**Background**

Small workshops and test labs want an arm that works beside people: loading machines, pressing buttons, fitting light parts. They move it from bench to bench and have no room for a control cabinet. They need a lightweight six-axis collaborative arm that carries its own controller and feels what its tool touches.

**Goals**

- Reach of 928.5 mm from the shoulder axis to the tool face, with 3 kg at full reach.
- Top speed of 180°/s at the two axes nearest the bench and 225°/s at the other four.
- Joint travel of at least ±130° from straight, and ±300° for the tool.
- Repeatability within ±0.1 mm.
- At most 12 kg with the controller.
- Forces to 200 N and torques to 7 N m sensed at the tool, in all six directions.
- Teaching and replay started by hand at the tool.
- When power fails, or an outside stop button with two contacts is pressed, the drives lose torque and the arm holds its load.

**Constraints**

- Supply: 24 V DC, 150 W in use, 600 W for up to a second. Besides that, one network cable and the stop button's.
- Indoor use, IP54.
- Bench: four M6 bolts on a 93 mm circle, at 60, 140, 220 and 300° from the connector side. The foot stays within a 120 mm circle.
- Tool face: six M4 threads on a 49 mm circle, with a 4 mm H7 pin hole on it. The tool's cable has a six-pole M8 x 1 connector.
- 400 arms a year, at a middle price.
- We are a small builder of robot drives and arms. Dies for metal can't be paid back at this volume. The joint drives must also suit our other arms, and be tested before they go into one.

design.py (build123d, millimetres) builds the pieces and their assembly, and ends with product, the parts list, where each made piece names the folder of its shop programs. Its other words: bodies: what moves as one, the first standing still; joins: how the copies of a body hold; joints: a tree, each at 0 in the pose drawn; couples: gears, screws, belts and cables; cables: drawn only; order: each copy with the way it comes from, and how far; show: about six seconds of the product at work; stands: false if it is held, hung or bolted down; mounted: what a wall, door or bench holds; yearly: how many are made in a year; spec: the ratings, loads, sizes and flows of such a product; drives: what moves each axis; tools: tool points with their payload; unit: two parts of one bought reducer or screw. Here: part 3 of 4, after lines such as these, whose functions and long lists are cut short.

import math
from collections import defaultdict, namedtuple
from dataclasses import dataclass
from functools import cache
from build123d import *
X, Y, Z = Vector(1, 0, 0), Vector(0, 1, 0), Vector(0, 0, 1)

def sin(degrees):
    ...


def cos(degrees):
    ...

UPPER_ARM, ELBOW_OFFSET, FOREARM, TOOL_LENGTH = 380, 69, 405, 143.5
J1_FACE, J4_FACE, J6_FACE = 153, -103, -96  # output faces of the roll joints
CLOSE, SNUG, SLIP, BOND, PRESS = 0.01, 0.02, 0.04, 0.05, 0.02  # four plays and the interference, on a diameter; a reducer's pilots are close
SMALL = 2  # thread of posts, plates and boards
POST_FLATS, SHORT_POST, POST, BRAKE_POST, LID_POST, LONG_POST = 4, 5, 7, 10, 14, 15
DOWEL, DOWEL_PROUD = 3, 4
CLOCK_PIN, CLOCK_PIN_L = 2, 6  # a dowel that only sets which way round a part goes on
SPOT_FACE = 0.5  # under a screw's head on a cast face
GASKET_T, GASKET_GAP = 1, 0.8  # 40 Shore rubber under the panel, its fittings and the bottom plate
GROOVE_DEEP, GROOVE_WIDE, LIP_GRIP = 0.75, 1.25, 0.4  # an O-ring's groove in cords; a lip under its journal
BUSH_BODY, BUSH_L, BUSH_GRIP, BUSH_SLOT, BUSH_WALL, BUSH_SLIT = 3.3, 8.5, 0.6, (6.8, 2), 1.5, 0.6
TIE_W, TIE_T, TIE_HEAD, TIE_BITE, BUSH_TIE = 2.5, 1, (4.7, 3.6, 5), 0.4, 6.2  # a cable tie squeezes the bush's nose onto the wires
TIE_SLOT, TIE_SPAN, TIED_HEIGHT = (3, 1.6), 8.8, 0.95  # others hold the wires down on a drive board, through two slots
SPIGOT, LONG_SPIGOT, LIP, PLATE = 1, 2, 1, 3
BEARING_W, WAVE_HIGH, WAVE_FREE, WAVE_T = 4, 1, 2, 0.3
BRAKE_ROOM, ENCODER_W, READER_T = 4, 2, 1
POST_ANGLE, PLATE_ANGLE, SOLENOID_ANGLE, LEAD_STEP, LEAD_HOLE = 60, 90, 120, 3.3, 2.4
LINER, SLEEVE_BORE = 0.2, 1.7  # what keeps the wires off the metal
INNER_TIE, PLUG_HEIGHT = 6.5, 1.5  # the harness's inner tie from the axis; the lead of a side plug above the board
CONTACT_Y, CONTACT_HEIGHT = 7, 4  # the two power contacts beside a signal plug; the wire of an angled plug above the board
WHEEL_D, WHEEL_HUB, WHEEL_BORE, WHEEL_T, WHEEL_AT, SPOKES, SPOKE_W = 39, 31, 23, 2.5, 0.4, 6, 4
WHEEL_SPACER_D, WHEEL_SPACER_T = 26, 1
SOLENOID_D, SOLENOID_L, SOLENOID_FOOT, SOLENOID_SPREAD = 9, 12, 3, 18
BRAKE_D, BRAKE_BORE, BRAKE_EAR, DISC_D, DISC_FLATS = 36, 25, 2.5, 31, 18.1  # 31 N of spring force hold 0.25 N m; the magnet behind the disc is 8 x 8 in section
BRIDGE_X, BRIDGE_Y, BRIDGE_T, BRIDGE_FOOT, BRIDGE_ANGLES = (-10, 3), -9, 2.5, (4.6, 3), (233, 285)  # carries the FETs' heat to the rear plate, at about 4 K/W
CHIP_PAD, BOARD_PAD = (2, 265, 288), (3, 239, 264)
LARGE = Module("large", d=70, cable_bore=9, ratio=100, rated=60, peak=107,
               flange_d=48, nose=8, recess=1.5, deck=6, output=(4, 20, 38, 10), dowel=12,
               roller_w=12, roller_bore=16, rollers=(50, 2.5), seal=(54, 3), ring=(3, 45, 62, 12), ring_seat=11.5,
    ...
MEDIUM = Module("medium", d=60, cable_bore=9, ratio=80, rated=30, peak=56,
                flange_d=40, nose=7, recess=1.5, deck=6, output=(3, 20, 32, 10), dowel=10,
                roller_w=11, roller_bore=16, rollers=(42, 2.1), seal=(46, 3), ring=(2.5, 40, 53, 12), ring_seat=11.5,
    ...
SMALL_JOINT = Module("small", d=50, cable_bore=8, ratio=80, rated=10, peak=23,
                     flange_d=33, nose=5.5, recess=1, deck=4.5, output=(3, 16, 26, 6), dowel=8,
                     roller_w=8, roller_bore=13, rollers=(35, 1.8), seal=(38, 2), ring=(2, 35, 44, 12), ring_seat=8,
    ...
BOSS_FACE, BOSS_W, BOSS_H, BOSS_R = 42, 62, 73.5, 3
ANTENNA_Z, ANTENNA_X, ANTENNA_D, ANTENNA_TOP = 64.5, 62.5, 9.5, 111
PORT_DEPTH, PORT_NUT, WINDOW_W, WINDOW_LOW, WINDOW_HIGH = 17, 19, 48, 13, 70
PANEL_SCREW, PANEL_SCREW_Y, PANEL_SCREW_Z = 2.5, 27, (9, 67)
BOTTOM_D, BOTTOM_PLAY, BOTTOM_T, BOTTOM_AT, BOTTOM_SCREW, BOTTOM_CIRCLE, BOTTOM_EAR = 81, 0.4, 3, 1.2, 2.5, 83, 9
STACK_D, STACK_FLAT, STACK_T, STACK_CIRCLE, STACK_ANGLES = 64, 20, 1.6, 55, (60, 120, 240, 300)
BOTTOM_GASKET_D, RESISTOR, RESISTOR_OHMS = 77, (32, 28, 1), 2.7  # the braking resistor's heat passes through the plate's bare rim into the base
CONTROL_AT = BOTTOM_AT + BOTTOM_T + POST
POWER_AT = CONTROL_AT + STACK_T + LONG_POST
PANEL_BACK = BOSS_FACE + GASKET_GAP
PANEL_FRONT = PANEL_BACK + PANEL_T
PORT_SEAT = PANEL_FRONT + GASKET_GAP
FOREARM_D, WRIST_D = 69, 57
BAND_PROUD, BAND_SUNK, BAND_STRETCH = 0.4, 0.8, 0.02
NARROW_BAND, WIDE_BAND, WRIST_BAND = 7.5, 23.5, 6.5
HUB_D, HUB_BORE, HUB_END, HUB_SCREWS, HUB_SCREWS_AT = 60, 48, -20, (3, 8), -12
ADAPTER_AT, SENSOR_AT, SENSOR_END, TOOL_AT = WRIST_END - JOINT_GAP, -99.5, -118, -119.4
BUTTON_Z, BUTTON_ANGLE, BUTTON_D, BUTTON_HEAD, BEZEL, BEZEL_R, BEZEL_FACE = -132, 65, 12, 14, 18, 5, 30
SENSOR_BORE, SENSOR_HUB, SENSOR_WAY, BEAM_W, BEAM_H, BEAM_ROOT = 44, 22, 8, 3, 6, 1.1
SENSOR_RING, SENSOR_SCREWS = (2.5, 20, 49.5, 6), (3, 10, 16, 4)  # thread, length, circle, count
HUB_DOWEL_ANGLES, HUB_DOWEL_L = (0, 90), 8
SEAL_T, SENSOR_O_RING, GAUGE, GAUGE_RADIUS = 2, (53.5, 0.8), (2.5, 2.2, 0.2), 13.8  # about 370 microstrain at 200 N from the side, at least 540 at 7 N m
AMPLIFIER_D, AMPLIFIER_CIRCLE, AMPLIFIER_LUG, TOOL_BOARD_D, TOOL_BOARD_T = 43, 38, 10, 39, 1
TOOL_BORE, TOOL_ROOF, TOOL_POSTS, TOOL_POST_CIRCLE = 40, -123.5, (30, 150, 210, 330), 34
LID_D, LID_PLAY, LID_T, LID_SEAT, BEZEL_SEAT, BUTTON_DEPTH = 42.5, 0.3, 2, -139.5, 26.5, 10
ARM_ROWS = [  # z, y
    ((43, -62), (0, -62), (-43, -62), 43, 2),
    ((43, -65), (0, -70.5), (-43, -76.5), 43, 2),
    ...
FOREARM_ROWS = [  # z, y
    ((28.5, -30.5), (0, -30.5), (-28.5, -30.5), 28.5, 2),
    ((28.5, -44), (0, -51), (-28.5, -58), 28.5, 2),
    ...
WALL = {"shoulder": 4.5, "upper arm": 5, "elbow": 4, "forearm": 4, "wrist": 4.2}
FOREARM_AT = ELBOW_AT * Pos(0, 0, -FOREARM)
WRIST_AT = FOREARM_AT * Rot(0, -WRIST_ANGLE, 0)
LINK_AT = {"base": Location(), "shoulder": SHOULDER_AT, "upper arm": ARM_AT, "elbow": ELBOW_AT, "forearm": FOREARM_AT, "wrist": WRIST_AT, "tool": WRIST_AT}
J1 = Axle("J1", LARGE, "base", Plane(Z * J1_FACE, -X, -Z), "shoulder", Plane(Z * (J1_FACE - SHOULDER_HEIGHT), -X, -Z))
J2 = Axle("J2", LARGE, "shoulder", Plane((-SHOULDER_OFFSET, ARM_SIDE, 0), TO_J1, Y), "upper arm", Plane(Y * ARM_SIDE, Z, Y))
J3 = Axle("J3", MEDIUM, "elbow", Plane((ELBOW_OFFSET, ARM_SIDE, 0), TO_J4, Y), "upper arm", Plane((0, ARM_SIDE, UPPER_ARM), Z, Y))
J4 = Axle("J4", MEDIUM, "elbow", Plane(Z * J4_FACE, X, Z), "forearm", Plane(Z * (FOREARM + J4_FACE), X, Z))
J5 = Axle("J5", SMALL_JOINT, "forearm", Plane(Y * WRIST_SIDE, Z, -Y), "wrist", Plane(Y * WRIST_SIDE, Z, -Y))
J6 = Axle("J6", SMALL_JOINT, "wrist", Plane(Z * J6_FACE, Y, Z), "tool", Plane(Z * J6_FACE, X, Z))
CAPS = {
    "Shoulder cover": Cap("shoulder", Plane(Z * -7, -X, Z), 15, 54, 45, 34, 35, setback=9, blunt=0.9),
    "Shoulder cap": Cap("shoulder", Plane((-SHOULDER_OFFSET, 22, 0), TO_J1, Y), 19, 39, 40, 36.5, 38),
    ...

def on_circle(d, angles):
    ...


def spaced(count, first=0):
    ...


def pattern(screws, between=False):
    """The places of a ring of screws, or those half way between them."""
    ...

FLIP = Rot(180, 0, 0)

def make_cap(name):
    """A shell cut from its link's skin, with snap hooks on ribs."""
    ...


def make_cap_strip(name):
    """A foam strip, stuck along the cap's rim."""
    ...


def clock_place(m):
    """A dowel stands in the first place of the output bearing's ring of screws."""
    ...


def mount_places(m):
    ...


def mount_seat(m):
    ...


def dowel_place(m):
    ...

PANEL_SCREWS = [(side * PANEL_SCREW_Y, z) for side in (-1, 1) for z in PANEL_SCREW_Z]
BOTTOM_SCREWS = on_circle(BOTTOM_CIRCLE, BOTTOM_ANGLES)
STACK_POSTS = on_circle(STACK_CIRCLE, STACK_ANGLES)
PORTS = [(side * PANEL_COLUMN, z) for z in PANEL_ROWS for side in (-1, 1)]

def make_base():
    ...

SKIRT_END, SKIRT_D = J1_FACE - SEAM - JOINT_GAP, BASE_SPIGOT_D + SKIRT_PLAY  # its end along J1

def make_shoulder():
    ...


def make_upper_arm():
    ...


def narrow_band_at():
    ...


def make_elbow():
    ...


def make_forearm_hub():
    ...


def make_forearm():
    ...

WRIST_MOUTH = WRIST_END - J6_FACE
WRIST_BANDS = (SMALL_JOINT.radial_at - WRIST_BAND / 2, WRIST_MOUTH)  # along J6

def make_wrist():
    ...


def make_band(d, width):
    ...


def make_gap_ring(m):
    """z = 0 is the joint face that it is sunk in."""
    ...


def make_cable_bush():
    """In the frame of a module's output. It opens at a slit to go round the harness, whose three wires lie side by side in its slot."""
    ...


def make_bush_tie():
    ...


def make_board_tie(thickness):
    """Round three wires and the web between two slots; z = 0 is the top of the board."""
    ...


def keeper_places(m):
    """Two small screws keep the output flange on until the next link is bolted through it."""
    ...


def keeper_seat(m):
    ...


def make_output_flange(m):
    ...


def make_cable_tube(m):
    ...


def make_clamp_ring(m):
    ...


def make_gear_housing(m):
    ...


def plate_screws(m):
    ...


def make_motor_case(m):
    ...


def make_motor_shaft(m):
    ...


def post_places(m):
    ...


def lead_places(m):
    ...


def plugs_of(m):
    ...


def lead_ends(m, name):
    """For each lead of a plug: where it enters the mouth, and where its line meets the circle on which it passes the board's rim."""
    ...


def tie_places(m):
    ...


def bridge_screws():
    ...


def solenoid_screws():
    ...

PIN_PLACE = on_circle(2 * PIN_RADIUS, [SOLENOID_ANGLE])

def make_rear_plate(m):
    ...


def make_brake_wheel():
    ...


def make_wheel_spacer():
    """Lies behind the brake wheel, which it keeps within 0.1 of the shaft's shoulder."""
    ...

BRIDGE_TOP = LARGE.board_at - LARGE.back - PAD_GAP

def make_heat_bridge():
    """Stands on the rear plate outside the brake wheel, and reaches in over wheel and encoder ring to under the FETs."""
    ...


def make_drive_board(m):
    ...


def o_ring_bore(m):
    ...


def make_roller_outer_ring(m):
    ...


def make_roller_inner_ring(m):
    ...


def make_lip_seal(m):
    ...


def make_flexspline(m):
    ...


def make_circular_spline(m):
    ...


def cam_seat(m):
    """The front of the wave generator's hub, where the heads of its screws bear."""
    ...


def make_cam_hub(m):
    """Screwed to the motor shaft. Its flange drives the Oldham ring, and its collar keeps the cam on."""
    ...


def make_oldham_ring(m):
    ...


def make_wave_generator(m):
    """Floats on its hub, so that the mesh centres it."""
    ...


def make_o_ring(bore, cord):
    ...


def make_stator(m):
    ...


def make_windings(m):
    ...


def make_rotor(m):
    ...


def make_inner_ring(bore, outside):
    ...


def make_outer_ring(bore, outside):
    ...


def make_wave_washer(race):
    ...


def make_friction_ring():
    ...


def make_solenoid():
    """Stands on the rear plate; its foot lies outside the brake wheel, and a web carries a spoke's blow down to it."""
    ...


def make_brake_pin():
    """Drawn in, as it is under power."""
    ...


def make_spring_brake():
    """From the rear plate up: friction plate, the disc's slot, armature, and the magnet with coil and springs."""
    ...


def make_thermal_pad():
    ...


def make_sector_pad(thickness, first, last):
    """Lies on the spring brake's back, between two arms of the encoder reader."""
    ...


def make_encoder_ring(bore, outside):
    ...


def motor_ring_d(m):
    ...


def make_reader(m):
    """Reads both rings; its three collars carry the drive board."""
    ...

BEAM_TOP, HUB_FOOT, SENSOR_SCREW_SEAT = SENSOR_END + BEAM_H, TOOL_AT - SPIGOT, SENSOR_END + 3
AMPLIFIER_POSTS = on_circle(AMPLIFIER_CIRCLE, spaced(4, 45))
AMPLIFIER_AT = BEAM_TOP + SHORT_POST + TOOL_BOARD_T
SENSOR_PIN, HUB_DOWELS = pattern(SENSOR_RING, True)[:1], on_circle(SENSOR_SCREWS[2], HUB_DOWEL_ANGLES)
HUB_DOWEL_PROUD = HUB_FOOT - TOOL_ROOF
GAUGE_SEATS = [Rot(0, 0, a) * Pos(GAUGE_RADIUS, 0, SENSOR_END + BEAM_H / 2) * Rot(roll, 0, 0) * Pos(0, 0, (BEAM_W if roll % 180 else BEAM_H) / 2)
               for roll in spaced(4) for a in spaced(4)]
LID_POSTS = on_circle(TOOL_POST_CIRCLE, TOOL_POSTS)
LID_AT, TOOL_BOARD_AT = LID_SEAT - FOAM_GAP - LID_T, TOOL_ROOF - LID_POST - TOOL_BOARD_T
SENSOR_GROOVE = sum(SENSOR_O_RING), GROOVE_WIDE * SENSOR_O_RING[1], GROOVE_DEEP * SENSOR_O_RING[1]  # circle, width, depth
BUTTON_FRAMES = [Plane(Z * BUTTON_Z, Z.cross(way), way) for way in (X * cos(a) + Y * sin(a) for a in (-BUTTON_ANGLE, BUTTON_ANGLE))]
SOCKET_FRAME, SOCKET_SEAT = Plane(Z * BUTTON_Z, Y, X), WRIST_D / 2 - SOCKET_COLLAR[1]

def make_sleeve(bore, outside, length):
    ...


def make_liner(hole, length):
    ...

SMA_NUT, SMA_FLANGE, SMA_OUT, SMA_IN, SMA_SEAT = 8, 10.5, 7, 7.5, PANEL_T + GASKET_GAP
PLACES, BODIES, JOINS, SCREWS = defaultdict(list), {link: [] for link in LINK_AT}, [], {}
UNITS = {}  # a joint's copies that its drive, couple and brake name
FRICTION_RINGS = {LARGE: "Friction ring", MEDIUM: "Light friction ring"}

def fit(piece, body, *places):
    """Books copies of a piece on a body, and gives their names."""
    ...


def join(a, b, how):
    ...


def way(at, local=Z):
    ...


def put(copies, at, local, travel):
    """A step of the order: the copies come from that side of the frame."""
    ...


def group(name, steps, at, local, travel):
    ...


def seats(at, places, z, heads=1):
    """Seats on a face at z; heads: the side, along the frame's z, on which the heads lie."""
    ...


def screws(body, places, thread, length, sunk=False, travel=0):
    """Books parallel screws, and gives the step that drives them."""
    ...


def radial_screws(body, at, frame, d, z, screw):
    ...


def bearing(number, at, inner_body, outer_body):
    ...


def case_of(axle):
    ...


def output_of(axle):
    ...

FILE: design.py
def build_module(axle):
    """One joint module, built and run in on the bench."""
    m, holder, carried, rotor_body = axle.module, axle.holder, axle.carried, f"{axle.name} rotor"
    case, output, size, reach = case_of(axle), output_of(axle), m.size.title(), m.length + 10
    brake_kind = "Pin brake joint" if m.pin_brake else "Spring brake joint"

    def fixed(piece, z=0):
        return fit(f"{size} {piece}", holder, case * Pos(0, 0, z))

    def fast(piece, z=0):
        return fit(f"{size} {piece}", rotor_body, case * Pos(0, 0, z))

    def slow(piece, z=0):
        return fit(f"{size} {piece}", carried, output * Pos(0, 0, z))

    def o_ring(face, side):
        return fixed("O-ring", face + side * GROOVE_DEEP * m.cord / 2)

    def from_rear(copies):
        return put(copies, case, Z, reach)

    def from_front(copies):
        return put(copies, case, -Z, reach)

    motor_case, stator, windings = fixed("motor case"), fixed("stator", m.stack_at), fixed("windings", m.stack_at)
    shaft, rotor, cam, coupling = fast("motor shaft"), fast("rotor", m.stack_at), fast("wave generator"), fast("wave generator hub") + fast("Oldham ring")
    front, rear = (bearing(m.bearings[0], case * Pos(0, 0, z), rotor_body, holder) for z in (m.front_bearing, m.rear_bearing))
    steady = bearing(m.bearings[1], case * Pos(0, 0, m.tube_bearing), carried, rotor_body)
    join(stator, motor_case, "glue")
    join(rotor, shaft, "glue")
    join(front, shaft, "press")
    join(rear, shaft, "press")
    join(steady[1:], shaft, "press")
    join(front[1:], motor_case, "glue")  # takes the wave generator's thrust either way; the rear bearing floats on its washer
    plate, sleeves = fixed("rear plate"), fit("Wire sleeve", holder, *seats(case, lead_places(m), m.case_end - SPIGOT))
    JOINS.extend([copy, plate[0], "glue"] for copy in sleeves)
    # The front bearing is bonded in before the stator. The shaft takes its rear bearing and the cable tube's while it stands on the anvil,
    # and is then pressed into the front one, whose inner ring a sleeve backs. Its front end stays free for the anvil until the brake is on
    steps = [{"put": motor_case}, from_rear(front), from_rear(stator + windings),
             *group(f"{axle.name} shaft", [{"put": shaft}, from_rear(rotor), from_rear(rear), from_rear(steady)], case, Z, reach),
             from_rear(fit(f"Wave washer {m.race}", holder, case * Pos(0, 0, m.rear_bearing + BEARING_W))), from_rear(plate), from_rear(sleeves),
             screws(holder, seats(case, plate_screws(m), m.back), SMALL, 8)]

    behind, brake = case * Pos(0, 0, m.back), None
    if m.pin_brake:
        ring, wheel = (fit(piece, rotor_body, behind * Pos(0, 0, WHEEL_AT)) for piece in (FRICTION_RINGS[m], "Brake wheel"))
        spacer = fit("Wheel spacer", rotor_body, behind * Pos(0, 0, BRAKE_ROOM - WHEEL_SPACER_T))
        brake = fit("Brake solenoid", holder, behind) + fit("Brake pin", f"{axle.name} brake pin", behind)
        join(ring, shaft, "press")
        join(wheel, ring, "press")  # the ring lets the wheel slip when the pin stops a turning motor
        steps += [from_rear(ring), from_rear(wheel), from_rear(spacer), from_rear(brake), screws(holder, seats(behind, solenoid_screws(), SOLENOID_FOOT), SMALL, 6),
                  from_rear(fit(f"Post {POST}", holder, *seats(behind, post_places(m), 0)))]
    else:
        magnet, disc = fit("Spring brake", holder, behind), fit("Spring brake disc", rotor_body, behind)
        steps += [from_rear(magnet + disc), from_rear(fit(f"Post {BRAKE_POST}", holder, *seats(behind, post_places(m), BRAKE_EAR)))]
    steps += [from_front(coupling + cam), screws(rotor_body, seats(case, pattern(m.cam), cam_seat(m), -1), *m.cam[:2])]

    outer, inner, seal, flexspline = fixed("roller outer ring"), slow("roller inner ring"), fixed("lip seal", m.nose), slow("flexspline")
    clamped = m.roller_end + m.boss[1]
    join(seal, outer, "press")
    steps += group(f"{axle.name} reducer", [
        {"put": outer + inner}, from_front(seal), from_rear(flexspline), from_rear(slow("clamp ring", clamped)),
        screws(carried, seats(output, pattern(m.flex), clamped + m.clamp), *m.flex[:2], travel=40),
        from_rear(o_ring(m.roller_end, -1)), from_rear(fixed("gear housing")), from_rear(o_ring(m.spline_at, 1)),
        from_rear(fixed("circular spline")), from_rear(o_ring(m.case_at, -1))], case, -Z, reach)
    steps.append(screws(holder, seats(case, pattern(m.ring, True), m.ring_seat, -1), *m.ring[:2]))

    flange, tube, liner = slow("output flange"), slow("cable tube"), slow("tube liner")
    dowel = fit(f"Dowel {DOWEL}x{m.dowel}", carried, *seats(output, dowel_place(m), m.dowel - DOWEL_PROUD, -1))
    join(tube, flange, "glue")
    join(dowel, flange, "press")
    join(liner, tube, "glue")
    steps += group(f"{axle.name} output", [{"put": flange}, from_rear(tube), from_rear(liner), from_front(dowel)], case, -Z, reach)
    steps.append(screws(carried, seats(output, keeper_places(m), keeper_seat(m), -1), SMALL, 8))

    motor_ring = fit(f"{brake_kind} motor encoder ring", rotor_body, case * Pos(0, 0, m.encoder_at))
    output_ring = fit(f"{brake_kind} output encoder ring", carried, output * Pos(0, 0, m.encoder_at))
    board = fit(f"{brake_kind} drive board", holder, case * Pos(0, 0, m.board_at))
    join(motor_ring, shaft, "glue")
    join(output_ring, tube, "glue")
    steps += [from_rear(motor_ring), from_rear(output_ring)]
    if m.pin_brake:
        bridge, pad = fit("Heat bridge", holder, behind), fit("Thermal pad", holder, behind * Pos(0, 0, BRIDGE_TOP))
        join(pad, bridge, "glue")
        steps += [from_rear(bridge), screws(holder, seats(behind, bridge_screws(), BRIDGE_FOOT[1]), SMALL, 6), from_rear(pad)]
    else:
        for pad in [fit(name, holder, case * Pos(0, 0, m.shaft_end)) for name in ("Chip pad", "Board pad")]:
            join(pad, magnet, "glue")
            steps.append(from_rear(pad))
    steps += [from_rear(fit(f"{brake_kind} encoder reader", holder, case * Pos(0, 0, m.reader_at))),
              from_rear(board), screws(holder, seats(case, post_places(m), m.length), SMALL, 10 if m.pin_brake else 8)]
    UNITS[axle.name] = {"motor": stator + rotor, "reducer": cam + flexspline, "brake": brake, "ring": outer, "board": board}
    return steps


def copy_of(link):
    return [f"{link.capitalize()}-1"]


def seat_gap_ring(m, body, at):
    ring = fit(f"{m.size.title()} gap ring", body, at)
    join(ring, copy_of(body), "glue")
    return put(ring, at, -Z, 20)


def clock_pin(body, into, at):
    pin = fit(f"Dowel {CLOCK_PIN}x{CLOCK_PIN_L}", body, at * Pos(0, 0, -CLOCK_PIN_L / 2))
    join(pin, into, "press")
    return put(pin, at, Z, 10)


def mount_roll_module(axle, wall_d):
    m, case = axle.module, case_of(axle)
    return [*group(axle.name, build_module(axle), case, -Z, m.length + 10), *radial_screws(axle.holder, LINK_AT[axle.holder], axle.case, wall_d, m.radial_at, m.radial)]


def mount_on_flange(axle, travel):
    m, case, steps = axle.module, case_of(axle), build_module(axle)
    steps.append(clock_pin(axle.holder, UNITS[axle.name]["ring"], *seats(case, clock_place(m), m.nose, -1)))
    return [*group(axle.name, steps, case, Z, travel), screws(axle.holder, seats(case, mount_places(m), mount_seat(m), -1), m.ring[0], m.mount)]


def mount_pitch_module(axle):
    m = axle.module
    return [*mount_on_flange(axle, m.length + 30), seat_gap_ring(m, axle.holder, case_of(axle) * Pos(0, 0, m.face))]


def seat_bush(axle, piece):
    """The bush is tied onto the harness, and goes into its link from the joint's side."""
    output = output_of(axle)
    bush, tie = fit("Cable bush", axle.carried, output), fit("Bush tie", axle.carried, output * Pos(0, 0, -BUSH_TIE))
    join(bush, copy_of(piece), "press")
    join(tie, bush, "tie")
    return group(f"{axle.name} bush", [{"put": bush}, {"put": tie, "in_place": "tied"}], output, Z, 20)


def bolt_output(axle, piece, travel):
    m, sunk = axle.module, SPOT_FACE if piece in WALL else 0
    return screws(axle.carried, seats(output_of(axle), pattern(m.output), sunk - m.deck, -1), *m.output[:2], travel=travel)

def tie_down(axle):
    """The ties lie open in the board's slots from the bench on, and are drawn tight when the harness is plugged."""
    m = axle.module
    ties = fit("Board tie" if m.pin_brake else "Wrist board tie", axle.holder, *seats(case_of(axle), tie_places(m), m.length))
    JOINS.extend([copy, UNITS[axle.name]["board"][0], "tie"] for copy in ties)
    return {"put": ties, "in_place": "tied"}


def pull_on(band, body, at):
    return {"put": fit(band, body, at), "in_place": "opened"}  # a closed band, stretched over its link's end


def link(body):
    return fit(body.capitalize(), body, LINK_AT[body])


def build_sensor():
    """Gauged, wired and calibrated on the bench: the gauges' wires are threaded through the amplifier and soldered on its open back."""
    at, sensor = WRIST_AT, fit("Sensor body", "tool", WRIST_AT)
    gauges = fit("Strain gauge", "tool", *[at * seat for seat in GAUGE_SEATS])
    dowels = fit(f"Dowel {DOWEL}x{HUB_DOWEL_L}", "tool", *seats(at, HUB_DOWELS, HUB_FOOT - HUB_DOWEL_PROUD))
    JOINS.extend([copy, sensor[0], "glue"] for copy in gauges)
    JOINS.extend([copy, sensor[0], "press"] for copy in dowels)
    return [{"put": sensor}, put(dowels, at, -Z, 10), clock_pin("tool", sensor, *seats(at, SENSOR_PIN, SENSOR_AT)),
            put(gauges[:8] + gauges[12:], at, Z, 20), put(gauges[8:12], at, -Z, 20),
            put(fit(f"Post {SHORT_POST}", "tool", *seats(at, AMPLIFIER_POSTS, BEAM_TOP)), at, Z, 20),
            put(fit("Amplifier board", "tool", at * Pos(0, 0, AMPLIFIER_AT) * FLIP), at, Z, 20), screws("tool", seats(at, AMPLIFIER_POSTS, AMPLIFIER_AT), SMALL, 4)]


def build_tool_end():
    at, liner = WRIST_AT, fit("Sensor liner", "tool", WRIST_AT * Pos(0, 0, TOOL_ROOF))
    join(liner, copy_of("sensor body"), "glue")
    steps = [*group("adapter", [{"put": fit("Sensor adapter", "tool", at)}, *seat_bush(J6, "sensor adapter")], at, -Z, 30), bolt_output(J6, "sensor adapter", 30),
             put(fit("Sensor O-ring", "tool", at * Pos(0, 0, SENSOR_AT + SENSOR_GROOVE[2] / 2)), at, -Z, 20), *group("sensor", build_sensor(), at, -Z, 40),
             screws("tool", seats(at, pattern(SENSOR_RING), SENSOR_SCREW_SEAT, -1), *SENSOR_RING[:2]),
             put(fit("Sensor seal", "tool", at * Pos(0, 0, TOOL_AT)), at, -Z, 20), put(fit("Tool housing", "tool", at), at, -Z, 30),
             screws("tool", seats(at, pattern(SENSOR_SCREWS, True), TOOL_ROOF, -1), *SENSOR_SCREWS[:2], travel=40),
             put(liner, at, -Z, 40), put(fit(f"Post {LID_POST}", "tool", *seats(at, LID_POSTS, TOOL_ROOF, -1)), at, -Z, 40),
             put(fit("Tool socket", "tool", at * SOCKET_FRAME.location), at, X, 20)]
    for frame, job in zip(BUTTON_FRAMES, ("Teach", "Replay")):
        face = at * frame.location * Pos(0, 0, BEZEL_FACE)
        steps += [put(fit("Button bezel", "tool", at * frame.location * Pos(0, 0, BEZEL_SEAT)), face, Z, 10),
                  put(fit(f"{job} button body", "tool", face) + fit(f"{job} button", "tool", face), face, Z, 25)]
    return steps + [put(fit("Tool board", "tool", at * Pos(0, 0, TOOL_BOARD_AT)), at, -Z, 20),
                    put(fit("Lid gasket", "tool", at * Pos(0, 0, LID_AT + LID_T)), at, -Z, 20),
                    put(fit("Board spacer", "tool", *seats(at, LID_POSTS, LID_AT + LID_T)), at, -Z, 20),
                    put(fit("Tool lid", "tool", at * Pos(0, 0, LID_AT)), at, -Z, 20),
                    screws("tool", seats(at, LID_POSTS, LID_AT, -1), SMALL, 8, sunk=True)]


def build_panel():
    at = Plane.YZ.location
    network, signals, switch, power = seats(at, PORTS, PORT_SEAT)
    antenna = at * Pos(0, ANTENNA_Z, PANEL_FRONT)
    ports = fit("Network socket", "base", network) + fit("Signal socket", "base", signals) + fit("Power socket", "base", power)
    steps = [{"put": fit("Panel", "base", at * Pos(0, 0, PANEL_BACK))},
             put(fit("Port seal", "base", *seats(at, PORTS, PORT_SEAT - GASKET_T)), at, Z, 20), put(ports, at, Z, 30),
             put(fit("Power switch body", "base", switch) + fit("Power switch", "base", switch), at, Z, 30),
             put(fit("Panel nut", "base", *seats(at, PORTS, PANEL_BACK)), at, -Z, 30),
             put(fit("Antenna seal", "base", antenna * Pos(0, 0, -SMA_SEAT)), at, -Z, 20),
             put(fit("Antenna socket", "base", antenna), at, -Z, 20), put(fit("Antenna nut", "base", antenna * Pos(0, 0, 2)), at, Z, 20)]
    return [put(fit("Panel gasket", "base", at * Pos(0, 0, BOSS_FACE)), at, Z, 20), *group("panel", steps, at, Z, 40),
            screws("base", seats(at, PANEL_SCREWS, PANEL_FRONT), PANEL_SCREW, 8, sunk=True),
            put(fit("Antenna elbow", "base", antenna) + fit("Antenna", "base", Pos(ANTENNA_X, 0, ANTENNA_Z + 3.5)), at, Z, 20)]


def build_controller():
    at = Location()
    steps = [{"put": fit("Bottom plate", "base", Pos(0, 0, BOTTOM_AT))}, put(fit("Bottom gasket", "base", Pos(0, 0, BOTTOM_AT + BOTTOM_T)), at, Z, 20),
             put(fit("Braking resistor", "base", Pos(0, 0, BOTTOM_AT + BOTTOM_T)), at, Z, 20), screws("base", [Pos(0, 0, BOTTOM_AT + BOTTOM_T + RESISTOR[2])], SMALL, 4),
             put(fit(f"Post {POST}", "base", *seats(at, STACK_POSTS, CONTROL_AT - POST)), at, Z, 20), put(fit("Control board", "base", Pos(0, 0, CONTROL_AT)), at, Z, 20),
             put(fit(f"Post {LONG_POST}", "base", *seats(at, STACK_POSTS, POWER_AT - LONG_POST)), at, Z, 20), put(fit("Power board", "base", Pos(0, 0, POWER_AT)), at, Z, 20),
             screws("base", seats(at, STACK_POSTS, POWER_AT + STACK_T), SMALL, 6)]
    return [*group("controller", steps, at, -Z, 50), screws("base", seats(at, BOTTOM_SCREWS, BOTTOM_AT, -1), BOTTOM_SCREW, 8, sunk=True)]


def close_up():
    steps = []
    for name, cap in CAPS.items():
        at = LINK_AT[cap.link] * cap.frame.location
        copy, strip = fit(name, cap.link, at), fit(f"{name} strip", cap.link, at)
        join(copy, copy_of(cap.link), "snap")
        join(strip, copy, "glue")
        steps += group(name.lower(), [{"put": copy}, put(strip, at, -Z, 45)], at, Z, 45)
    return steps


# The harness is threaded as each joint is closed, its plugs one after the other. The leads of J1 and of the panel hang out of the base and are plugged
# before the controller goes in. J6 would hide J5's output screws, so it goes in after them. The order lists no cables, grease or heat paste
ORDER = [
    {"put": link("base")}, *mount_on_flange(J1, J1_FACE + 10),
    *group("shoulder", [{"put": link("shoulder")}, *seat_bush(J1, "shoulder"), seat_gap_ring(LARGE, "shoulder", output_of(J1) * Pos(0, 0, SKIRT_END) * FLIP)], output_of(J1), -Z, 60),
    bolt_output(J1, "shoulder", 60), tie_down(J1), *mount_pitch_module(J2),
    *group("upper arm", [{"put": link("upper arm")}, *seat_bush(J2, "upper arm"), *seat_bush(J3, "upper arm")], output_of(J2), -Z, 30), bolt_output(J2, "upper arm", 80), tie_down(J2),
    *group("elbow", [{"put": link("elbow")}, *mount_pitch_module(J3), *mount_roll_module(J4, FOREARM_D - 2 * BAND_SUNK),
                     seat_gap_ring(MEDIUM, "elbow", case_of(J4) * Pos(0, 0, MEDIUM.face)),
                     pull_on("Narrow band", "elbow", case_of(J4) * Pos(0, 0, narrow_band_at()))], output_of(J3), Z, 30), bolt_output(J3, "upper arm", 80), tie_down(J3),
    *group("hub", [{"put": fit("Forearm hub", "forearm", output_of(J4))}, *seat_bush(J4, "forearm hub")], output_of(J4), -Z, 30), bolt_output(J4, "forearm hub", 40), tie_down(J4),
    *group("forearm", [{"put": link("forearm")}, *mount_pitch_module(J5)], output_of(J4), -Z, 40),
    *radial_screws("forearm", FOREARM_AT, J4.output, FOREARM_D - 2 * BAND_SUNK, HUB_SCREWS_AT, HUB_SCREWS),
    pull_on("Wide band", "forearm", output_of(J4) * Pos(0, 0, MEDIUM.recess - WIDE_BAND)),
    *group("wrist", [{"put": link("wrist")}, *seat_bush(J5, "wrist")], output_of(J5), -Z, 20), bolt_output(J5, "wrist", 70), tie_down(J5),
    *mount_roll_module(J6, WRIST_D - 2 * BAND_SUNK), seat_gap_ring(SMALL_JOINT, "wrist", case_of(J6) * Pos(0, 0, WRIST_MOUTH)),
    *[pull_on("Wrist band", "wrist", case_of(J6) * Pos(0, 0, z)) for z in WRIST_BANDS],
    *build_tool_end(), tie_down(J6), *build_panel(), *build_controller(), *close_up()]


# ================================================================ wiring
# Rails
#   24 V         power socket -> power board (15 A slow fuse, surge diode that blows it on a reversed supply, main FETs gated by the power switch) -> J1 ... J5
#                by AWG 16 wires and 2 mm contacts of 30 A; 6 A in use, 25 A for a second, to which the controller holds the drives' sum. A stop leaves it on,
#                so that gripper, encoders and sensor stay alive. The supply may have 20 to 30 V. From 31.4 V the chopper burns what the drives feed back, up to
#                365 W, in the braking resistor; a second switch in series allows it 0.8 s at a time and 28 W on average, the resistor has a thermal fuse,
#                and the control board sees when it burns or its fuse is open
#   24 V wrist   behind a 7 A fuse on J5's board, and again on J6's -> J6 -> tool board by AWG 20 wires; a 1.5 A fuse -> tool socket
#   run A, run B 24 V from the power board's two stop relays, behind a 1 A fuse, to every drive board; run A also feeds the six brakes, 0.6 A
#   5 V logic    power board's converter, 1 A -> control board by the link cable; 3.3 V made there
#   3.3 V        made on each drive board and on the tool board from the 24 V
# Loads and inputs
#   motors       three half bridges on the joint's own drive board, three phase wires; rated and peak, rms: J1, J2 11 and 19 A; J3, J4 7.5 and 12.5 A; J5, J6 2.5 and 5 A.
#                Keyed plugs: MR30, 15 A and 30 A peak, on J1 to J4; Pico-Lock, 5.5 A, on J5 and J6
#   thermistors  one in each winding, by a twin lead and a plug, and one by each board's bridges -> the joint's processor, which lowers the current from 110 and 95 C
#   brakes       between run A and two low-side switches in series, one worked by the joint's processor and one by run B; 0.1 A, two leads and a plug; they close without power
#   encoders     the reader's flat cable, plugged to the drive board's SPI; J6's processor counts its turns, and stores them whenever its brake closes
#   bus          CAN FD pair from the control board, through the power board and every drive board, to the tool board; one lead with run A and run B
#   stop button  outside, with two contacts, on the signal socket: one in the plus of relay A, one in the minus of relay B. Either relay alone grounds its run line,
#                which takes the torque off all six bridges and closes all six brakes, past the processors and whatever the 24 V does. The relays hold
#                themselves, so only a reset brings them back; the control board and each drive read both lines, and allow no reset after they have differed
#   force sensor sixteen two-grid gauges in eight full bridges -> amplifier board, which samples them together 1000 times a second and has a thermistor -> tool board
#   tool end     buttons and the M8 socket -> tool board
#   network, I/O, radio  RJ45 pairs, signal cable and coaxial lead -> control board
# Each hollow shaft holds a twisting length of loose, fine-stranded wires with 5 of slack, between the bush at its front and a tie on the drive board behind it.
# Another tie holds the harness where it reaches the next board, so no plug takes twist or weight
# A twisted pair or a many-core lead is drawn as one cable, and plug housings aren't drawn
BEND, WIRE_GAP = 3.3, 0.3  # bend radius in diameters; between wires side by side
RED_WIRE, BLACK_WIRE, BLUE_WIRE, YELLOW_WIRE, GREY_WIRE = "#b3261e plastic", "black rubber", "#2456a6 plastic", "#d9b21c plastic", "grey plastic"
ARM_BUS, WRIST_BUS, TOOL_BUS = ([(d, RED_WIRE), (lead, BLUE_WIRE), (d, BLACK_WIRE)] for d, lead in ((1.9, 1.7), (1.4, 1.7), (1.4, 1.4)))  # plus, signals, minus
HEADER_H, SIDE_HEADER_H, CONTACT_H, INLET_H, RADIO_H = 4.3, 2.2, 6, 11, 3.2  # where leads leave their plugs, above the board
FAN, LEAD_RISE = 2, (2.8, 7)  # the power wires part that far before their plugs; between these heights a motor's leads cross to the rim
PANEL_PLUGS, STOP_PLUG, RADIO_PLUG, LINK_PLUG, ARM_PLUG, RESISTOR_PADS = 12, (13, 0), (4, 24), (-18, -13), (-21, 10), [(17, -21), (17, -18)]
TOOL_PLUG, SENSOR_PLUG, SOCKET_PLUG, BUTTON_PADS = (-5.7, 0), 3, 9, [(-1, 15.6), (-1, 14)]
AMPLIFIER_PLUG, AMPLIFIER_ANGLE = 7.5, 45
GAUGE_PADS = {"plus": (1.5, 1), "faces+": (0, 1), "flanks+": (-1.5, 1), "minus": (-1.5, -1), "faces-": (0, -1), "flanks-": (1.5, -1)}  # over each beam: along it and across it


def spot(at, *local):
    return (at * Pos(*local)).position


def cable(d, finish, stops):
    """Straight runs between (body, point) stops; each corner is an arc of the least bend radius, or of the stop's own."""
    points, through = [stop[1] for stop in stops], []
    for k, (body, p, *radius) in enumerate(stops):
        arrive = (p - points[k - 1]).normalized() if k else None
        leave = (points[k + 1] - p).normalized() if k + 1 < len(stops) else None
        if arrive is None or leave is None or arrive.get_angle(leave) < 5:
            through.append((body, p, arrive or leave))
            continue
        half, r = arrive.get_angle(leave) / 2, radius[0] if radius else BEND * d
        run, inward = r * sin(half) / cos(half), (leave - arrive).normalized()
        through += [(body, p - arrive * run, arrive), (body, p + inward * (r / cos(half) - r), (arrive + leave).normalized()), (body, p + leave * run, leave)]
    return {"d": d, "finish": finish, "through": [[body, [round(v, 3) for v in p], [round(v, 4) for v in heading]] for body, p, heading in through]}


def wire_step(wires):
    return max(d for d, _ in wires) + WIRE_GAP


def side_by_side(wires, first, stops, last):
    """Each wire's stops between two rows; the row turns evenly on the way, so that no poles cross."""
    path = [sum((p for _, p in first), Vector()) / len(wires), *[stop[1] for stop in stops], sum((p for _, p in last), Vector()) / len(wires)]
    legs, step = [(b - a).normalized() for a, b in zip(path, path[1:])], wire_step(wires)
    sides = [legs[0].cross((first[-1][1] - first[0][1]).cross(legs[0])).normalized()]
    for mitre in ((a + b).normalized() for a, b in zip(legs, legs[1:])):
        sides.append(sides[-1] - mitre * 2 * sides[-1].dot(mitre))
    row = last[-1][1] - last[0][1]
    twist, offsets = math.degrees(math.atan2(legs[-1].cross(sides[-1]).dot(row), sides[-1].dot(row))), []
    for k, (side, before, after) in enumerate(zip(sides, legs, legs[1:])):
        turned_by = twist * k / max(len(stops) - 1, 1)
        side = side * cos(turned_by) + before.cross(side) * sin(turned_by)
        offsets.append((side - before * side.dot(after) / (1 + before.dot(after))) * step)
    return [[(body, p + offset * (k - (len(wires) - 1) / 2), *radius) for (body, p, *radius), offset in zip(stops, offsets)] for k in range(len(wires))]


def harness(wires, *way):
    """way: rows with a place for each wire, and between each two rows the stops of the bundle's middle."""
    rows = way[::2]
    legs = [side_by_side(wires, *leg) for leg in zip(rows, way[1::2], rows[1:])]
    return [cable(d, finish, [rows[0][k], *[stop for leg, row in zip(legs, rows[1:]) for stop in (*leg[k], row[k])]]) for k, (d, finish) in enumerate(wires)]


def within(body, *stops):
    return [(body, spot(LINK_AT[body], *stop[:3]), *stop[3:]) for stop in stops]


def above(axle, *stops):
    """x and y in a module's frame, and the height over its drive board."""
    return [(axle.holder, spot(case_of(axle), x, y, axle.module.length + z)) for x, y, z in stops]


def contact_places(x, y=0):
    """Plus and minus, on either side of a signal plug. Plus is a socket and minus a pin, so they can't be swapped."""
    return [(x, y - CONTACT_Y), (x, y + CONTACT_Y)]


def side_plugs(x):
    """A signal plug's mouth and the two angled contacts, with their heights."""
    plus, minus = contact_places(x)
    return (*plus, CONTACT_HEIGHT), (x, 0, PLUG_HEIGHT), (*minus, CONTACT_HEIGHT)


def upright_plugs(body, place, board, turned_round=False):
    plus, minus = contact_places(*place)[::-1 if turned_round else 1]
    return within(body, (*plus, board + CONTACT_H), (*place, board + HEADER_H), (*minus, board + CONTACT_H))


def toward_tie(wires, axle, mouth):
    """From a drive board's plugs to the flat row that passes under their tie."""
    return [above(axle, *side_plugs(mouth)), [], above(axle, *[(mouth + FAN, side * wire_step(wires), TIED_HEIGHT) for side in (-1, 0, 1)])]


def through_shaft(wires, axle):
    """From the inner plugs down the hollow shaft, to the flat row that enters the bush."""
    m, case, output = axle.module, case_of(axle), output_of(axle)
    across = math.copysign(wire_step(wires), Vector(way(case, Y)).dot(Vector(way(output, Y))))
    stops = above(axle, (1.5, 0, TIED_HEIGHT), *[(1, 0, -m.length * k / 4) for k in (1, 2, 3)])
    return [*toward_tie(wires, axle, m.mouths[1]), stops, [(axle.carried, spot(output, 0, side * across, BUSH_BODY)) for side in (-1, 0, 1)]]


def backward(parts):
    return [part[::-1] if k % 2 else part for k, part in enumerate(parts)][::-1]


def joint_harnesses():
    def outer(wires, axle):
        return toward_tie(wires, axle, axle.module.mouths[0])

    def past_tie(axle, run):
        return above(axle, (axle.module.outer_tie + run, 0, TIED_HEIGHT))

    def past_bush(axle, run):
        return [(axle.carried, spot(output_of(axle), 0, 0, -BUSH_L - run))]

    arm_middle, (x, y), loop, tool_board = ARM_ROWS[8][1][1], ARM_PLUG, POWER_AT + STACK_T + 13, TOOL_BOARD_AT + TOOL_BOARD_T
    forearm_spine = [(0, y, z, 60) for z, y in (FOREARM_ROWS[k][1] for k in (12, 9, 7))]
    arm_spine = [(bow, arm_middle, UPPER_ARM * k / 4, 200 if bow else 20) for k, bow in enumerate((0, 10, 15, 10, 0))]
    runs = [(ARM_BUS, upright_plugs("base", ARM_PLUG, POWER_AT + STACK_T, True),
             within("base", (x, y, loop), (5, 1, loop), (0, -18, loop), (-LARGE.outer_tie - 9, 0, loop - 3)) + past_tie(J1, 9), *backward(outer(ARM_BUS, J1))),
            (ARM_BUS, *through_shaft(ARM_BUS, J1), past_bush(J1, 7) + within("shoulder", (-22, 0, -5, 20), (-46, 4, -10, 10)) + past_tie(J2, 8), *backward(outer(ARM_BUS, J2))),
            (ARM_BUS, *through_shaft(ARM_BUS, J2), within("upper arm", *arm_spine), *backward(through_shaft(ARM_BUS, J3))),
            (ARM_BUS, *outer(ARM_BUS, J3), past_tie(J3, 9) + within("elbow", (35, 15, -6)) + past_tie(J4, 11), *backward(outer(ARM_BUS, J4))),
            (ARM_BUS, *through_shaft(ARM_BUS, J4), within("forearm", *forearm_spine, (0, -88, 55, 20)) + past_tie(J5, 6), *backward(outer(ARM_BUS, J5))),
            (WRIST_BUS, *through_shaft(WRIST_BUS, J5), past_bush(J5, 10) + within("wrist", (0, 4, 6), (0, 22, 2)) + [(*past_tie(J6, 7.5)[0], 5.1)], *backward(outer(WRIST_BUS, J6))),
            (TOOL_BUS, *through_shaft(TOOL_BUS, J6), within("tool", (0, 0, TOOL_ROOF - 2), (-18, 0, TOOL_ROOF - 2), (-18, 0, tool_board + 2.4)),
             within("tool", *[(TOOL_PLUG[0] - 4, side * wire_step(TOOL_BUS), tool_board + 2.4) for side in (-1, 0, 1)]), [],
             within("tool", *[(x, y, tool_board + z) for x, y, z in side_plugs(TOOL_PLUG[0])]))]
    return [wire for run in runs for wire in harness(*run)]


def module_leads(axle):
    m, case, plugs = axle.module, case_of(axle), plugs_of(axle.module)

    def lead(name, finish, *stops):
        return cable(plugs[name].d, finish, [(axle.holder, spot(case, *stop)) for stop in stops])

    def round_the_rim(name, k, low):
        (mouth, rim), high = lead_ends(m, name)[k], m.length + plugs[name].height
        return (rim.X, rim.Y, low), (rim.X, rim.Y, high), (mouth.X, mouth.Y, high)

    def from_edge(name, k, finish, d, z):
        x = lead_ends(m, name)[k][0].X
        return lead(name, finish, (x, math.sqrt(d**2 / 4 - x**2), z), *round_the_rim(name, k, z))

    windings = zip(lead_places(m), ("motor", "motor", "motor", "thermistor"), (0, 1, 2, 0), (YELLOW_WIRE, BLUE_WIRE, RED_WIRE, GREY_WIRE))
    leads = [lead(name, finish, (*hole, m.stack_end + m.stator[3]), (*hole, m.back + LEAD_RISE[0]), *round_the_rim(name, k, m.back + LEAD_RISE[1])) for hole, name, k, finish in windings]
    leads.append(from_edge("encoders", 0, GREY_WIRE, motor_ring_d(m), m.reader_at + READER_T / 2))
    for k, finish in enumerate((RED_WIRE, BLACK_WIRE)):
        if m.pin_brake:
            mouth, top, plug = lead_ends(m, "brake")[k][0], m.back + BRAKE_ROOM + SOLENOID_L, m.length + plugs["brake"].height
            x, y = PIN_PLACE[0][0] + mouth.X - plugs["brake"].mouth[0], PIN_PLACE[0][1]
            leads.append(lead("brake", finish, (x, y, top), (x, y, top + 2.6), (mouth.X, mouth.Y, plug + 2.8), (mouth.X, mouth.Y, plug)))
        else:
            leads.append(from_edge("brake", k, finish, BRAKE_D, m.encoder_at - 1))
    return leads


def pair(body, d, finishes, first, stops, last):
    return harness([(d, finish) for finish in finishes], within(body, *first), within(body, *stops), within(body, *last))


def abreast(x, y, z, apart):
    return [(x, y + side * apart / 2, z) for side in (1, -1)]


def base_leads():
    """Each lead from the panel has a service loop, and reaches the controller outside the base."""
    rear, control, power, resistor = PORT_SEAT - PORT_DEPTH, CONTROL_AT + STACK_T, POWER_AT + STACK_T, BOTTOM_AT + BOTTOM_T + RESISTOR[2]
    (network, low), (signals, _), (switch, high), (inlet, _), poles = *PORTS, (RED_WIRE, BLACK_WIRE)
    leads = [*pair("base", 2.4, poles, abreast(rear, inlet, high, -5), [(20, inlet, high - 1), (4, -7, high - 1.5), (-14, -7, high - 1.5), (-14, inlet + 1, high - 1.5), (3, inlet, power + INLET_H + 1)],
                   abreast(PANEL_PLUGS, inlet, power + INLET_H, 5)),
             *pair("base", 1.2, poles, abreast(rear - 2, switch, high, 4), [(-16, switch - 12, high - 1), (-16, switch - 1, high - 1.5), (PANEL_PLUGS, switch, high - 2)],
                   abreast(PANEL_PLUGS, switch, power + HEADER_H, -1.5)),
             *pair("base", 1, [YELLOW_WIRE] * 2, abreast(rear, signals - 4, low + 3, 1.3), [(rear - 5, signals - 4, low + 3), (rear - 5, 3, 39), (-6, 3, 39), (-6, -7, 38.5), (*STOP_PLUG, 38)],
                   abreast(*STOP_PLUG, power + HEADER_H, -2.5)),
             *pair("base", 1.6, [GREY_WIRE] * 2, abreast(RESISTOR[0] / 2, -11, resistor, 3), [(STACK_FLAT + 4, -19, resistor + 1), (STACK_FLAT + 4, -19, control + 2), (RESISTOR_PADS[0][0], -19.5, POWER_AT - 3)],
                   [(*pad, POWER_AT) for pad in RESISTOR_PADS[::-1]])]
    for y, finish in ((network, BLUE_WIRE), (signals, GREY_WIRE)):
        inside, mouth = math.copysign(2, y), control + SIDE_HEADER_H
        leads += pair("base", 1.3, [finish] * 2, abreast(rear, y, low - 1, 3), [(-8, y, low - 2), (-8, inside, low - 4), (STACK_FLAT + 6, inside, mouth + 3), (STACK_FLAT + 6, y, mouth)],
                      abreast(STACK_FLAT, y, mouth, 2.5))
    for side, d, finish in ((1, 1.2, RED_WIRE), (0, 2.2, BLUE_WIRE), (-1, 1.2, BLACK_WIRE)):
        leads.append(cable(d, finish, within("base", *[(LINK_PLUG[0], LINK_PLUG[1] + side * 4.4, z) for z in (control + HEADER_H, POWER_AT)])))
    return leads + [cable(1.2, BLACK_WIRE, within("base", (PANEL_FRONT - SMA_IN, 0, ANTENNA_Z), (rear + 4, 0, ANTENNA_Z), (rear + 4, 0, low), (-14, 8, low - 0.5),
                                                  (-8, RADIO_PLUG[1], low - 3), (*RADIO_PLUG, low - 4), (*RADIO_PLUG, control + RADIO_H)))]


def gauge_wires():
    """Two wires from each grid. The two grids of a gauge are opposite arms of their bridge."""
    wires, under, middle, clear = [], AMPLIFIER_AT - TOOL_BOARD_T, SENSOR_END + BEAM_H / 2, BEAM_W / 2 + 1.2
    gauges = [((0, BEAM_TOP + GAUGE[2]), 0, "plus", "faces+", "faces-", "minus"), ((-0.5, SENSOR_END - GAUGE[2]), -clear - 0.5, "plus", "faces-", "faces+", "minus"),
              ((BEAM_W / 2 + GAUGE[2], middle), clear, "plus", "flanks+", "flanks-", "minus"), ((-BEAM_W / 2 - GAUGE[2], middle), -clear, "plus", "flanks-", "flanks+", "minus")]
    for beam in (WRIST_AT * Rot(0, 0, a) * Pos(GAUGE_RADIUS, 0) for a in spaced(4)):
        for (y, z), beside, *pads in gauges:
            for x, pad in zip((0.9, 0.3, -0.3, -0.9), pads):
                stops = [(x, y, z), *[(x, beside, level) for level in (z, BEAM_TOP + 1) if beside], (*GAUGE_PADS[pad], under)]
                wires.append(cable(0.2, "copper", [("tool", spot(beam, *stop)) for stop in stops]))
    return wires


def tool_leads():
    """Each has a loop, as the bus has, so that the tool board comes out on its leads."""
    board, under, poles = TOOL_BOARD_AT + TOOL_BOARD_T, AMPLIFIER_AT - TOOL_BOARD_T, (RED_WIRE, BLACK_WIRE)
    mouth, down = (on_circle(d, [AMPLIFIER_ANGLE])[0] for d in (2 * AMPLIFIER_PLUG, SENSOR_WAY - 2))
    high, middle, plugs = TOOL_ROOF - 4, BUTTON_Z + 3, board + HEADER_H
    leads = [cable(1.2, GREY_WIRE, within("tool", (*mouth, under - 1.5), (*down, under - 1.5), (*down, high), (down[0], 12, high), (11.5, 12, high), (11.5, 0, high),
                                          (SENSOR_PLUG, 0, high), (SENSOR_PLUG, 0, plugs))),
             *pair("tool", 1.1, poles, abreast(TOOL_BORE / 2, 0, BUTTON_Z, 2), [(11, 0, BUTTON_Z), (11, -12.5, middle), (0.5, -12.5, middle), (0.5, -3, middle), (SOCKET_PLUG, -3, middle)],
                   abreast(SOCKET_PLUG, -3, plugs, 1.4))]
    for frame, side in zip(BUTTON_FRAMES, (-1, 1)):
        tabs = [tuple(frame.from_local_coords((x * side, 0, BEZEL_FACE - BUTTON_DEPTH - 2))) for x in (2, -2)]
        loop = [tuple(frame.from_local_coords((0, 0, 11))), (-9, 7.5 * side, BUTTON_Z), (-9, 14.8 * side, BUTTON_Z), (BUTTON_PADS[0][0], 14.8 * side, BUTTON_Z)]
        leads += pair("tool", 0.8, poles, tabs, loop, [(x, y * side, board) for x, y in BUTTON_PADS[::-1]])
    return leads + gauge_wires()


CABLES = [*joint_harnesses(), *[lead for axle in (J1, J2, J3, J4, J5, J6) for lead in module_leads(axle)], *base_leads(), *tool_leads()]


if __name__ == "__main__":
    assembly = Compound(children=[
        *[at * make_base() for at in PLACES["Base"]],  # Base
        *[at * make_shoulder() for at in PLACES["Shoulder"]],  # Shoulder
        *[at * make_upper_arm() for at in PLACES["Upper arm"]],  # Upper arm
        *[at * make_elbow() for at in PLACES["Elbow"]],  # Elbow
        *[at * make_forearm() for at in PLACES["Forearm"]],  # Forearm
        *[at * make_wrist() for at in PLACES["Wrist"]],  # Wrist
        *[at * make_forearm_hub() for at in PLACES["Forearm hub"]],  # Forearm hub
        *[at * make_cap("Shoulder cover") for at in PLACES["Shoulder cover"]],  # Shoulder cover
        *[at * make_cap("Shoulder cap") for at in PLACES["Shoulder cap"]],  # Shoulder cap
        *[at * make_cap("Lower arm cap") for at in PLACES["Lower arm cap"]],  # Lower arm cap
        *[at * make_cap("Upper arm cap") for at in PLACES["Upper arm cap"]],  # Upper arm cap
        *[at * make_cap("Elbow cap") for at in PLACES["Elbow cap"]],  # Elbow cap
        *[at * make_cap("Elbow cover") for at in PLACES["Elbow cover"]],  # Elbow cover
        *[at * make_cap("Forearm cap") for at in PLACES["Forearm cap"]],  # Forearm cap
        *[at * make_cap("Wrist cap") for at in PLACES["Wrist cap"]],  # Wrist cap
        *[at * make_cap_strip("Shoulder cover") for at in PLACES["Shoulder cover strip"]],  # Shoulder cover strip
        *[at * make_cap_strip("Shoulder cap") for at in PLACES["Shoulder cap strip"]],  # Shoulder cap strip
        *[at * make_cap_strip("Lower arm cap") for at in PLACES["Lower arm cap strip"]],  # Lower arm cap strip
        *[at * make_cap_strip("Upper arm cap") for at in PLACES["Upper arm cap strip"]],  # Upper arm cap strip
        *[at * make_cap_strip("Elbow cap") for at in PLACES["Elbow cap strip"]],  # Elbow cap strip
        *[at * make_cap_strip("Elbow cover") for at in PLACES["Elbow cover strip"]],  # Elbow cover strip
        *[at * make_cap_strip("Forearm cap") for at in PLACES["Forearm cap strip"]],  # Forearm cap strip
        *[at * make_cap_strip("Wrist cap") for at in PLACES["Wrist cap strip"]],  # Wrist cap strip
        *[at * make_gap_ring(LARGE) for at in PLACES["Large gap ring"]],  # Large gap ring
        *[at * make_gap_ring(MEDIUM) for at in PLACES["Medium gap ring"]],  # Medium gap ring
        *[at * make_gap_ring(SMALL_JOINT) for at in PLACES["Small gap ring"]],  # Small gap ring
        *[at * make_cable_bush() for at in PLACES["Cable bush"]],  # Cable bush
        *[at * make_bush_tie() for at in PLACES["Bush tie"]],  # Bush tie
        *[at * make_board_tie(LARGE.board[1]) for at in PLACES["Board tie"]],  # Board tie
        *[at * make_board_tie(SMALL_JOINT.board[1]) for at in PLACES["Wrist board tie"]],  # Wrist board tie
        *[at * make_band(FOREARM_D, NARROW_BAND) for at in PLACES["Narrow band"]],  # Narrow band
        *[at * make_band(FOREARM_D, WIDE_BAND) for at in PLACES["Wide band"]],  # Wide band
        *[at * make_band(WRIST_D, WRIST_BAND) for at in PLACES["Wrist band"]],  # Wrist band
        *[at * make_output_flange(LARGE) for at in PLACES["Large output flange"]],  # Large output flange
        *[at * make_cable_tube(LARGE) for at in PLACES["Large cable tube"]],  # Large cable tube
        *[at * make_liner(LARGE.cable_bore + 2 * LINER, LARGE.shaft_end) for at in PLACES["Large tube liner"]],  # Large tube liner
        *[at * make_roller_outer_ring(LARGE) for at in PLACES["Large roller outer ring"]],  # Large roller outer ring
        *[at * make_roller_inner_ring(LARGE) for at in PLACES["Large roller inner ring"]],  # Large roller inner ring
        *[at * make_lip_seal(LARGE) for at in PLACES["Large lip seal"]],  # Large lip seal
        *[at * make_flexspline(LARGE) for at in PLACES["Large flexspline"]],  # Large flexspline
        *[at * make_clamp_ring(LARGE) for at in PLACES["Large clamp ring"]],  # Large clamp ring
        *[at * make_gear_housing(LARGE) for at in PLACES["Large gear housing"]],  # Large gear housing
        *[at * make_circular_spline(LARGE) for at in PLACES["Large circular spline"]],  # Large circular spline
        *[at * make_o_ring(o_ring_bore(LARGE), LARGE.cord) for at in PLACES["Large O-ring"]],  # Large O-ring
        *[at * make_wave_generator(LARGE) for at in PLACES["Large wave generator"]],  # Large wave generator
        *[at * make_cam_hub(LARGE) for at in PLACES["Large wave generator hub"]],  # Large wave generator hub
        *[at * make_oldham_ring(LARGE) for at in PLACES["Large Oldham ring"]],  # Large Oldham ring
        *[at * make_motor_case(LARGE) for at in PLACES["Large motor case"]],  # Large motor case
        *[at * make_stator(LARGE) for at in PLACES["Large stator"]],  # Large stator
        *[at * make_windings(LARGE) for at in PLACES["Large windings"]],  # Large windings
        *[at * make_rotor(LARGE) for at in PLACES["Large rotor"]],  # Large rotor

        *[at * make_motor_shaft(LARGE) for at in PLACES["Large motor shaft"]],  # Large motor shaft
        *[at * make_rear_plate(LARGE) for at in PLACES["Large rear plate"]],  # Large rear plate
        *[at * make_output_flange(MEDIUM) for at in PLACES["Medium output flange"]],  # Medium output flange
        *[at * make_cable_tube(MEDIUM) for at in PLACES["Medium cable tube"]],  # Medium cable tube
        *[at * make_liner(MEDIUM.cable_bore + 2 * LINER, MEDIUM.shaft_end) for at in PLACES["Medium tube liner"]],  # Medium tube liner
        *[at * make_roller_outer_ring(MEDIUM) for at in PLACES["Medium roller outer ring"]],  # Medium roller outer ring
        *[at * make_roller_inner_ring(MEDIUM) for at in PLACES["Medium roller inner ring"]],  # Medium roller inner ring
        *[at * make_lip_seal(MEDIUM) for at in PLACES["Medium lip seal"]],  # Medium lip seal
        *[at * make_flexspline(MEDIUM) for at in PLACES["Medium flexspline"]],  # Medium flexspline
        *[at * make_clamp_ring(MEDIUM) for at in PLACES["Medium clamp ring"]],  # Medium clamp ring
        *[at * make_gear_housing(MEDIUM) for at in PLACES["Medium gear housing"]],  # Medium gear housing
        *[at * make_circular_spline(MEDIUM) for at in PLACES["Medium circular spline"]],  # Medium circular spline
        *[at * make_o_ring(o_ring_bore(MEDIUM), MEDIUM.cord) for at in PLACES["Medium O-ring"]],  # Medium O-ring
        *[at * make_wave_generator(MEDIUM) for at in PLACES["Medium wave generator"]],  # Medium wave generator
        *[at * make_cam_hub(MEDIUM) for at in PLACES["Medium wave generator hub"]],  # Medium wave generator hub
        *[at * make_oldham_ring(MEDIUM) for at in PLACES["Medium Oldham ring"]],  # Medium Oldham ring
        *[at * make_motor_case(MEDIUM) for at in PLACES["Medium motor case"]],  # Medium motor case
        *[at * make_stator(MEDIUM) for at in PLACES["Medium stator"]],  # Medium stator
        *[at * make_windings(MEDIUM) for at in PLACES["Medium windings"]],  # Medium windings
        *[at * make_rotor(MEDIUM) for at in PLACES["Medium rotor"]],  # Medium rotor
        *[at * make_motor_shaft(MEDIUM) for at in PLACES["Medium motor shaft"]],  # Medium motor shaft
        *[at * make_rear_plate(MEDIUM) for at in PLACES["Medium rear plate"]],  # Medium rear plate
        *[at * make_output_flange(SMALL_JOINT) for at in PLACES["Small output flange"]],  # Small output flange
        *[at * make_cable_tube(SMALL_JOINT) for at in PLACES["Small cable tube"]],  # Small cable tube
        *[at * make_liner(SMALL_JOINT.cable_bore + 2 * LINER, SMALL_JOINT.shaft_end) for at in PLACES["Small tube liner"]],  # Small tube liner
        *[at * make_roller_outer_ring(SMALL_JOINT) for at in PLACES["Small roller outer ring"]],  # Small roller outer ring
        *[at * make_roller_inner_ring(SMALL_JOINT) for at in PLACES["Small roller inner ring"]],  # Small roller inner ring
        *[at * make_lip_seal(SMALL_JOINT) for at in PLACES["Small lip seal"]],  # Small lip seal
        *[at * make_flexspline(SMALL_JOINT) for at in PLACES["Small flexspline"]],  # Small flexspline
        *[at * make_clamp_ring(SMALL_JOINT) for at in PLACES["Small clamp ring"]],  # Small clamp ring
        *[at * make_gear_housing(SMALL_JOINT) for at in PLACES["Small gear housing"]],  # Small gear housing
        *[at * make_circular_spline(SMALL_JOINT) for at in PLACES["Small circular spline"]],  # Small circular spline
        *[at * make_o_ring(o_ring_bore(SMALL_JOINT), SMALL_JOINT.cord) for at in PLACES["Small O-ring"]],  # Small O-ring
        *[at * make_wave_generator(SMALL_JOINT) for at in PLACES["Small wave generator"]],  # Small wave generator
        *[at * make_cam_hub(SMALL_JOINT) for at in PLACES["Small wave generator hub"]],  # Small wave generator hub
        *[at * make_oldham_ring(SMALL_JOINT) for at in PLACES["Small Oldham ring"]],  # Small Oldham ring
        *[at * make_motor_case(SMALL_JOINT) for at in PLACES["Small motor case"]],  # Small motor case
        *[at * make_stator(SMALL_JOINT) for at in PLACES["Small stator"]],  # Small stator
        *[at * make_windings(SMALL_JOINT) for at in PLACES["Small windings"]],  # Small windings
        *[at * make_rotor(SMALL_JOINT) for at in PLACES["Small rotor"]],  # Small rotor
        *[at * make_motor_shaft(SMALL_JOINT) for at in PLACES["Small motor shaft"]],  # Small motor shaft
        *[at * make_rear_plate(SMALL_JOINT) for at in PLACES["Small rear plate"]],  # Small rear plate
        *[at * make_encoder_ring(LARGE.encoder_seat, motor_ring_d(LARGE)) for at in PLACES["Pin brake joint motor encoder ring"]],  # Pin brake joint motor encoder ring
        *[at * make_encoder_ring(LARGE.tube_seat + BOND, LARGE.tube_race - 1) for at in PLACES["Pin brake joint output encoder ring"]],  # Pin brake joint output encoder ring
        *[at * make_reader(LARGE) for at in PLACES["Pin brake joint encoder reader"]],  # Pin brake joint encoder reader
        *[at * make_drive_board(LARGE) for at in PLACES["Pin brake joint drive board"]],  # Pin brake joint drive board
        *[at * make_encoder_ring(SMALL_JOINT.encoder_seat, motor_ring_d(SMALL_JOINT)) for at in PLACES["Spring brake joint motor encoder ring"]],  # Spring brake joint motor encoder ring
        *[at * make_encoder_ring(SMALL_JOINT.tube_seat + BOND, SMALL_JOINT.tube_race - 1) for at in PLACES["Spring brake joint output encoder ring"]],  # Spring brake joint output encoder ring
        *[at * make_reader(SMALL_JOINT) for at in PLACES["Spring brake joint encoder reader"]],  # Spring brake joint encoder reader
        *[at * make_drive_board(SMALL_JOINT) for at in PLACES["Spring brake joint drive board"]],  # Spring brake joint drive board
        *[at * make_inner_ring(LARGE.shaft_d, LARGE.race) for at in PLACES["Bearing 6705 inner ring"]],  # Bearing 6705 inner ring
        *[at * make_outer_ring(LARGE.shaft_d, LARGE.race) for at in PLACES["Bearing 6705 outer ring"]],  # Bearing 6705 outer ring
        *[at * make_inner_ring(SMALL_JOINT.shaft_d, SMALL_JOINT.race) for at in PLACES["Bearing 6704 inner ring"]],  # Bearing 6704 inner ring
        *[at * make_outer_ring(SMALL_JOINT.shaft_d, SMALL_JOINT.race) for at in PLACES["Bearing 6704 outer ring"]],  # Bearing 6704 outer ring
        *[at * make_inner_ring(LARGE.tube_seat, LARGE.tube_race) for at in PLACES["Bearing 6701 inner ring"]],  # Bearing 6701 inner ring
        *[at * make_outer_ring(LARGE.tube_seat, LARGE.tube_race) for at in PLACES["Bearing 6701 outer ring"]],  # Bearing 6701 outer ring
        *[at * make_inner_ring(SMALL_JOINT.tube_seat, SMALL_JOINT.tube_race) for at in PLACES["Bearing 6700 inner ring"]],  # Bearing 6700 inner ring
        *[at * make_outer_ring(SMALL_JOINT.tube_seat, SMALL_JOINT.tube_race) for at in PLACES["Bearing 6700 outer ring"]],  # Bearing 6700 outer ring
        *[at * make_wave_washer(LARGE.race) for at in PLACES["Wave washer 32"]],  # Wave washer 32
        *[at * make_wave_washer(SMALL_JOINT.race) for at in PLACES["Wave washer 27"]],  # Wave washer 27
        *[at * make_friction_ring() for at in PLACES["Friction ring"]],  # Friction ring
        *[at * make_friction_ring() for at in PLACES["Light friction ring"]],  # Light friction ring
        *[at * make_wheel_spacer() for at in PLACES["Wheel spacer"]],  # Wheel spacer
        *[at * make_sleeve(SLEEVE_BORE, LEAD_HOLE - BOND, PLATE + SPIGOT) for at in PLACES["Wire sleeve"]],  # Wire sleeve
        *[at * make_brake_wheel() for at in PLACES["Brake wheel"]],  # Brake wheel
        *[at * make_heat_bridge() for at in PLACES["Heat bridge"]],  # Heat bridge
        *[at * make_thermal_pad() for at in PLACES["Thermal pad"]],  # Thermal pad
        *[at * make_sector_pad(*CHIP_PAD) for at in PLACES["Chip pad"]],  # Chip pad
        *[at * make_sector_pad(*BOARD_PAD) for at in PLACES["Board pad"]],  # Board pad
        *[at * make_solenoid() for at in PLACES["Brake solenoid"]],  # Brake solenoid
        *[at * make_brake_pin() for at in PLACES["Brake pin"]],  # Brake pin
        *[at * make_spring_brake() for at in PLACES["Spring brake"]],  # Spring brake
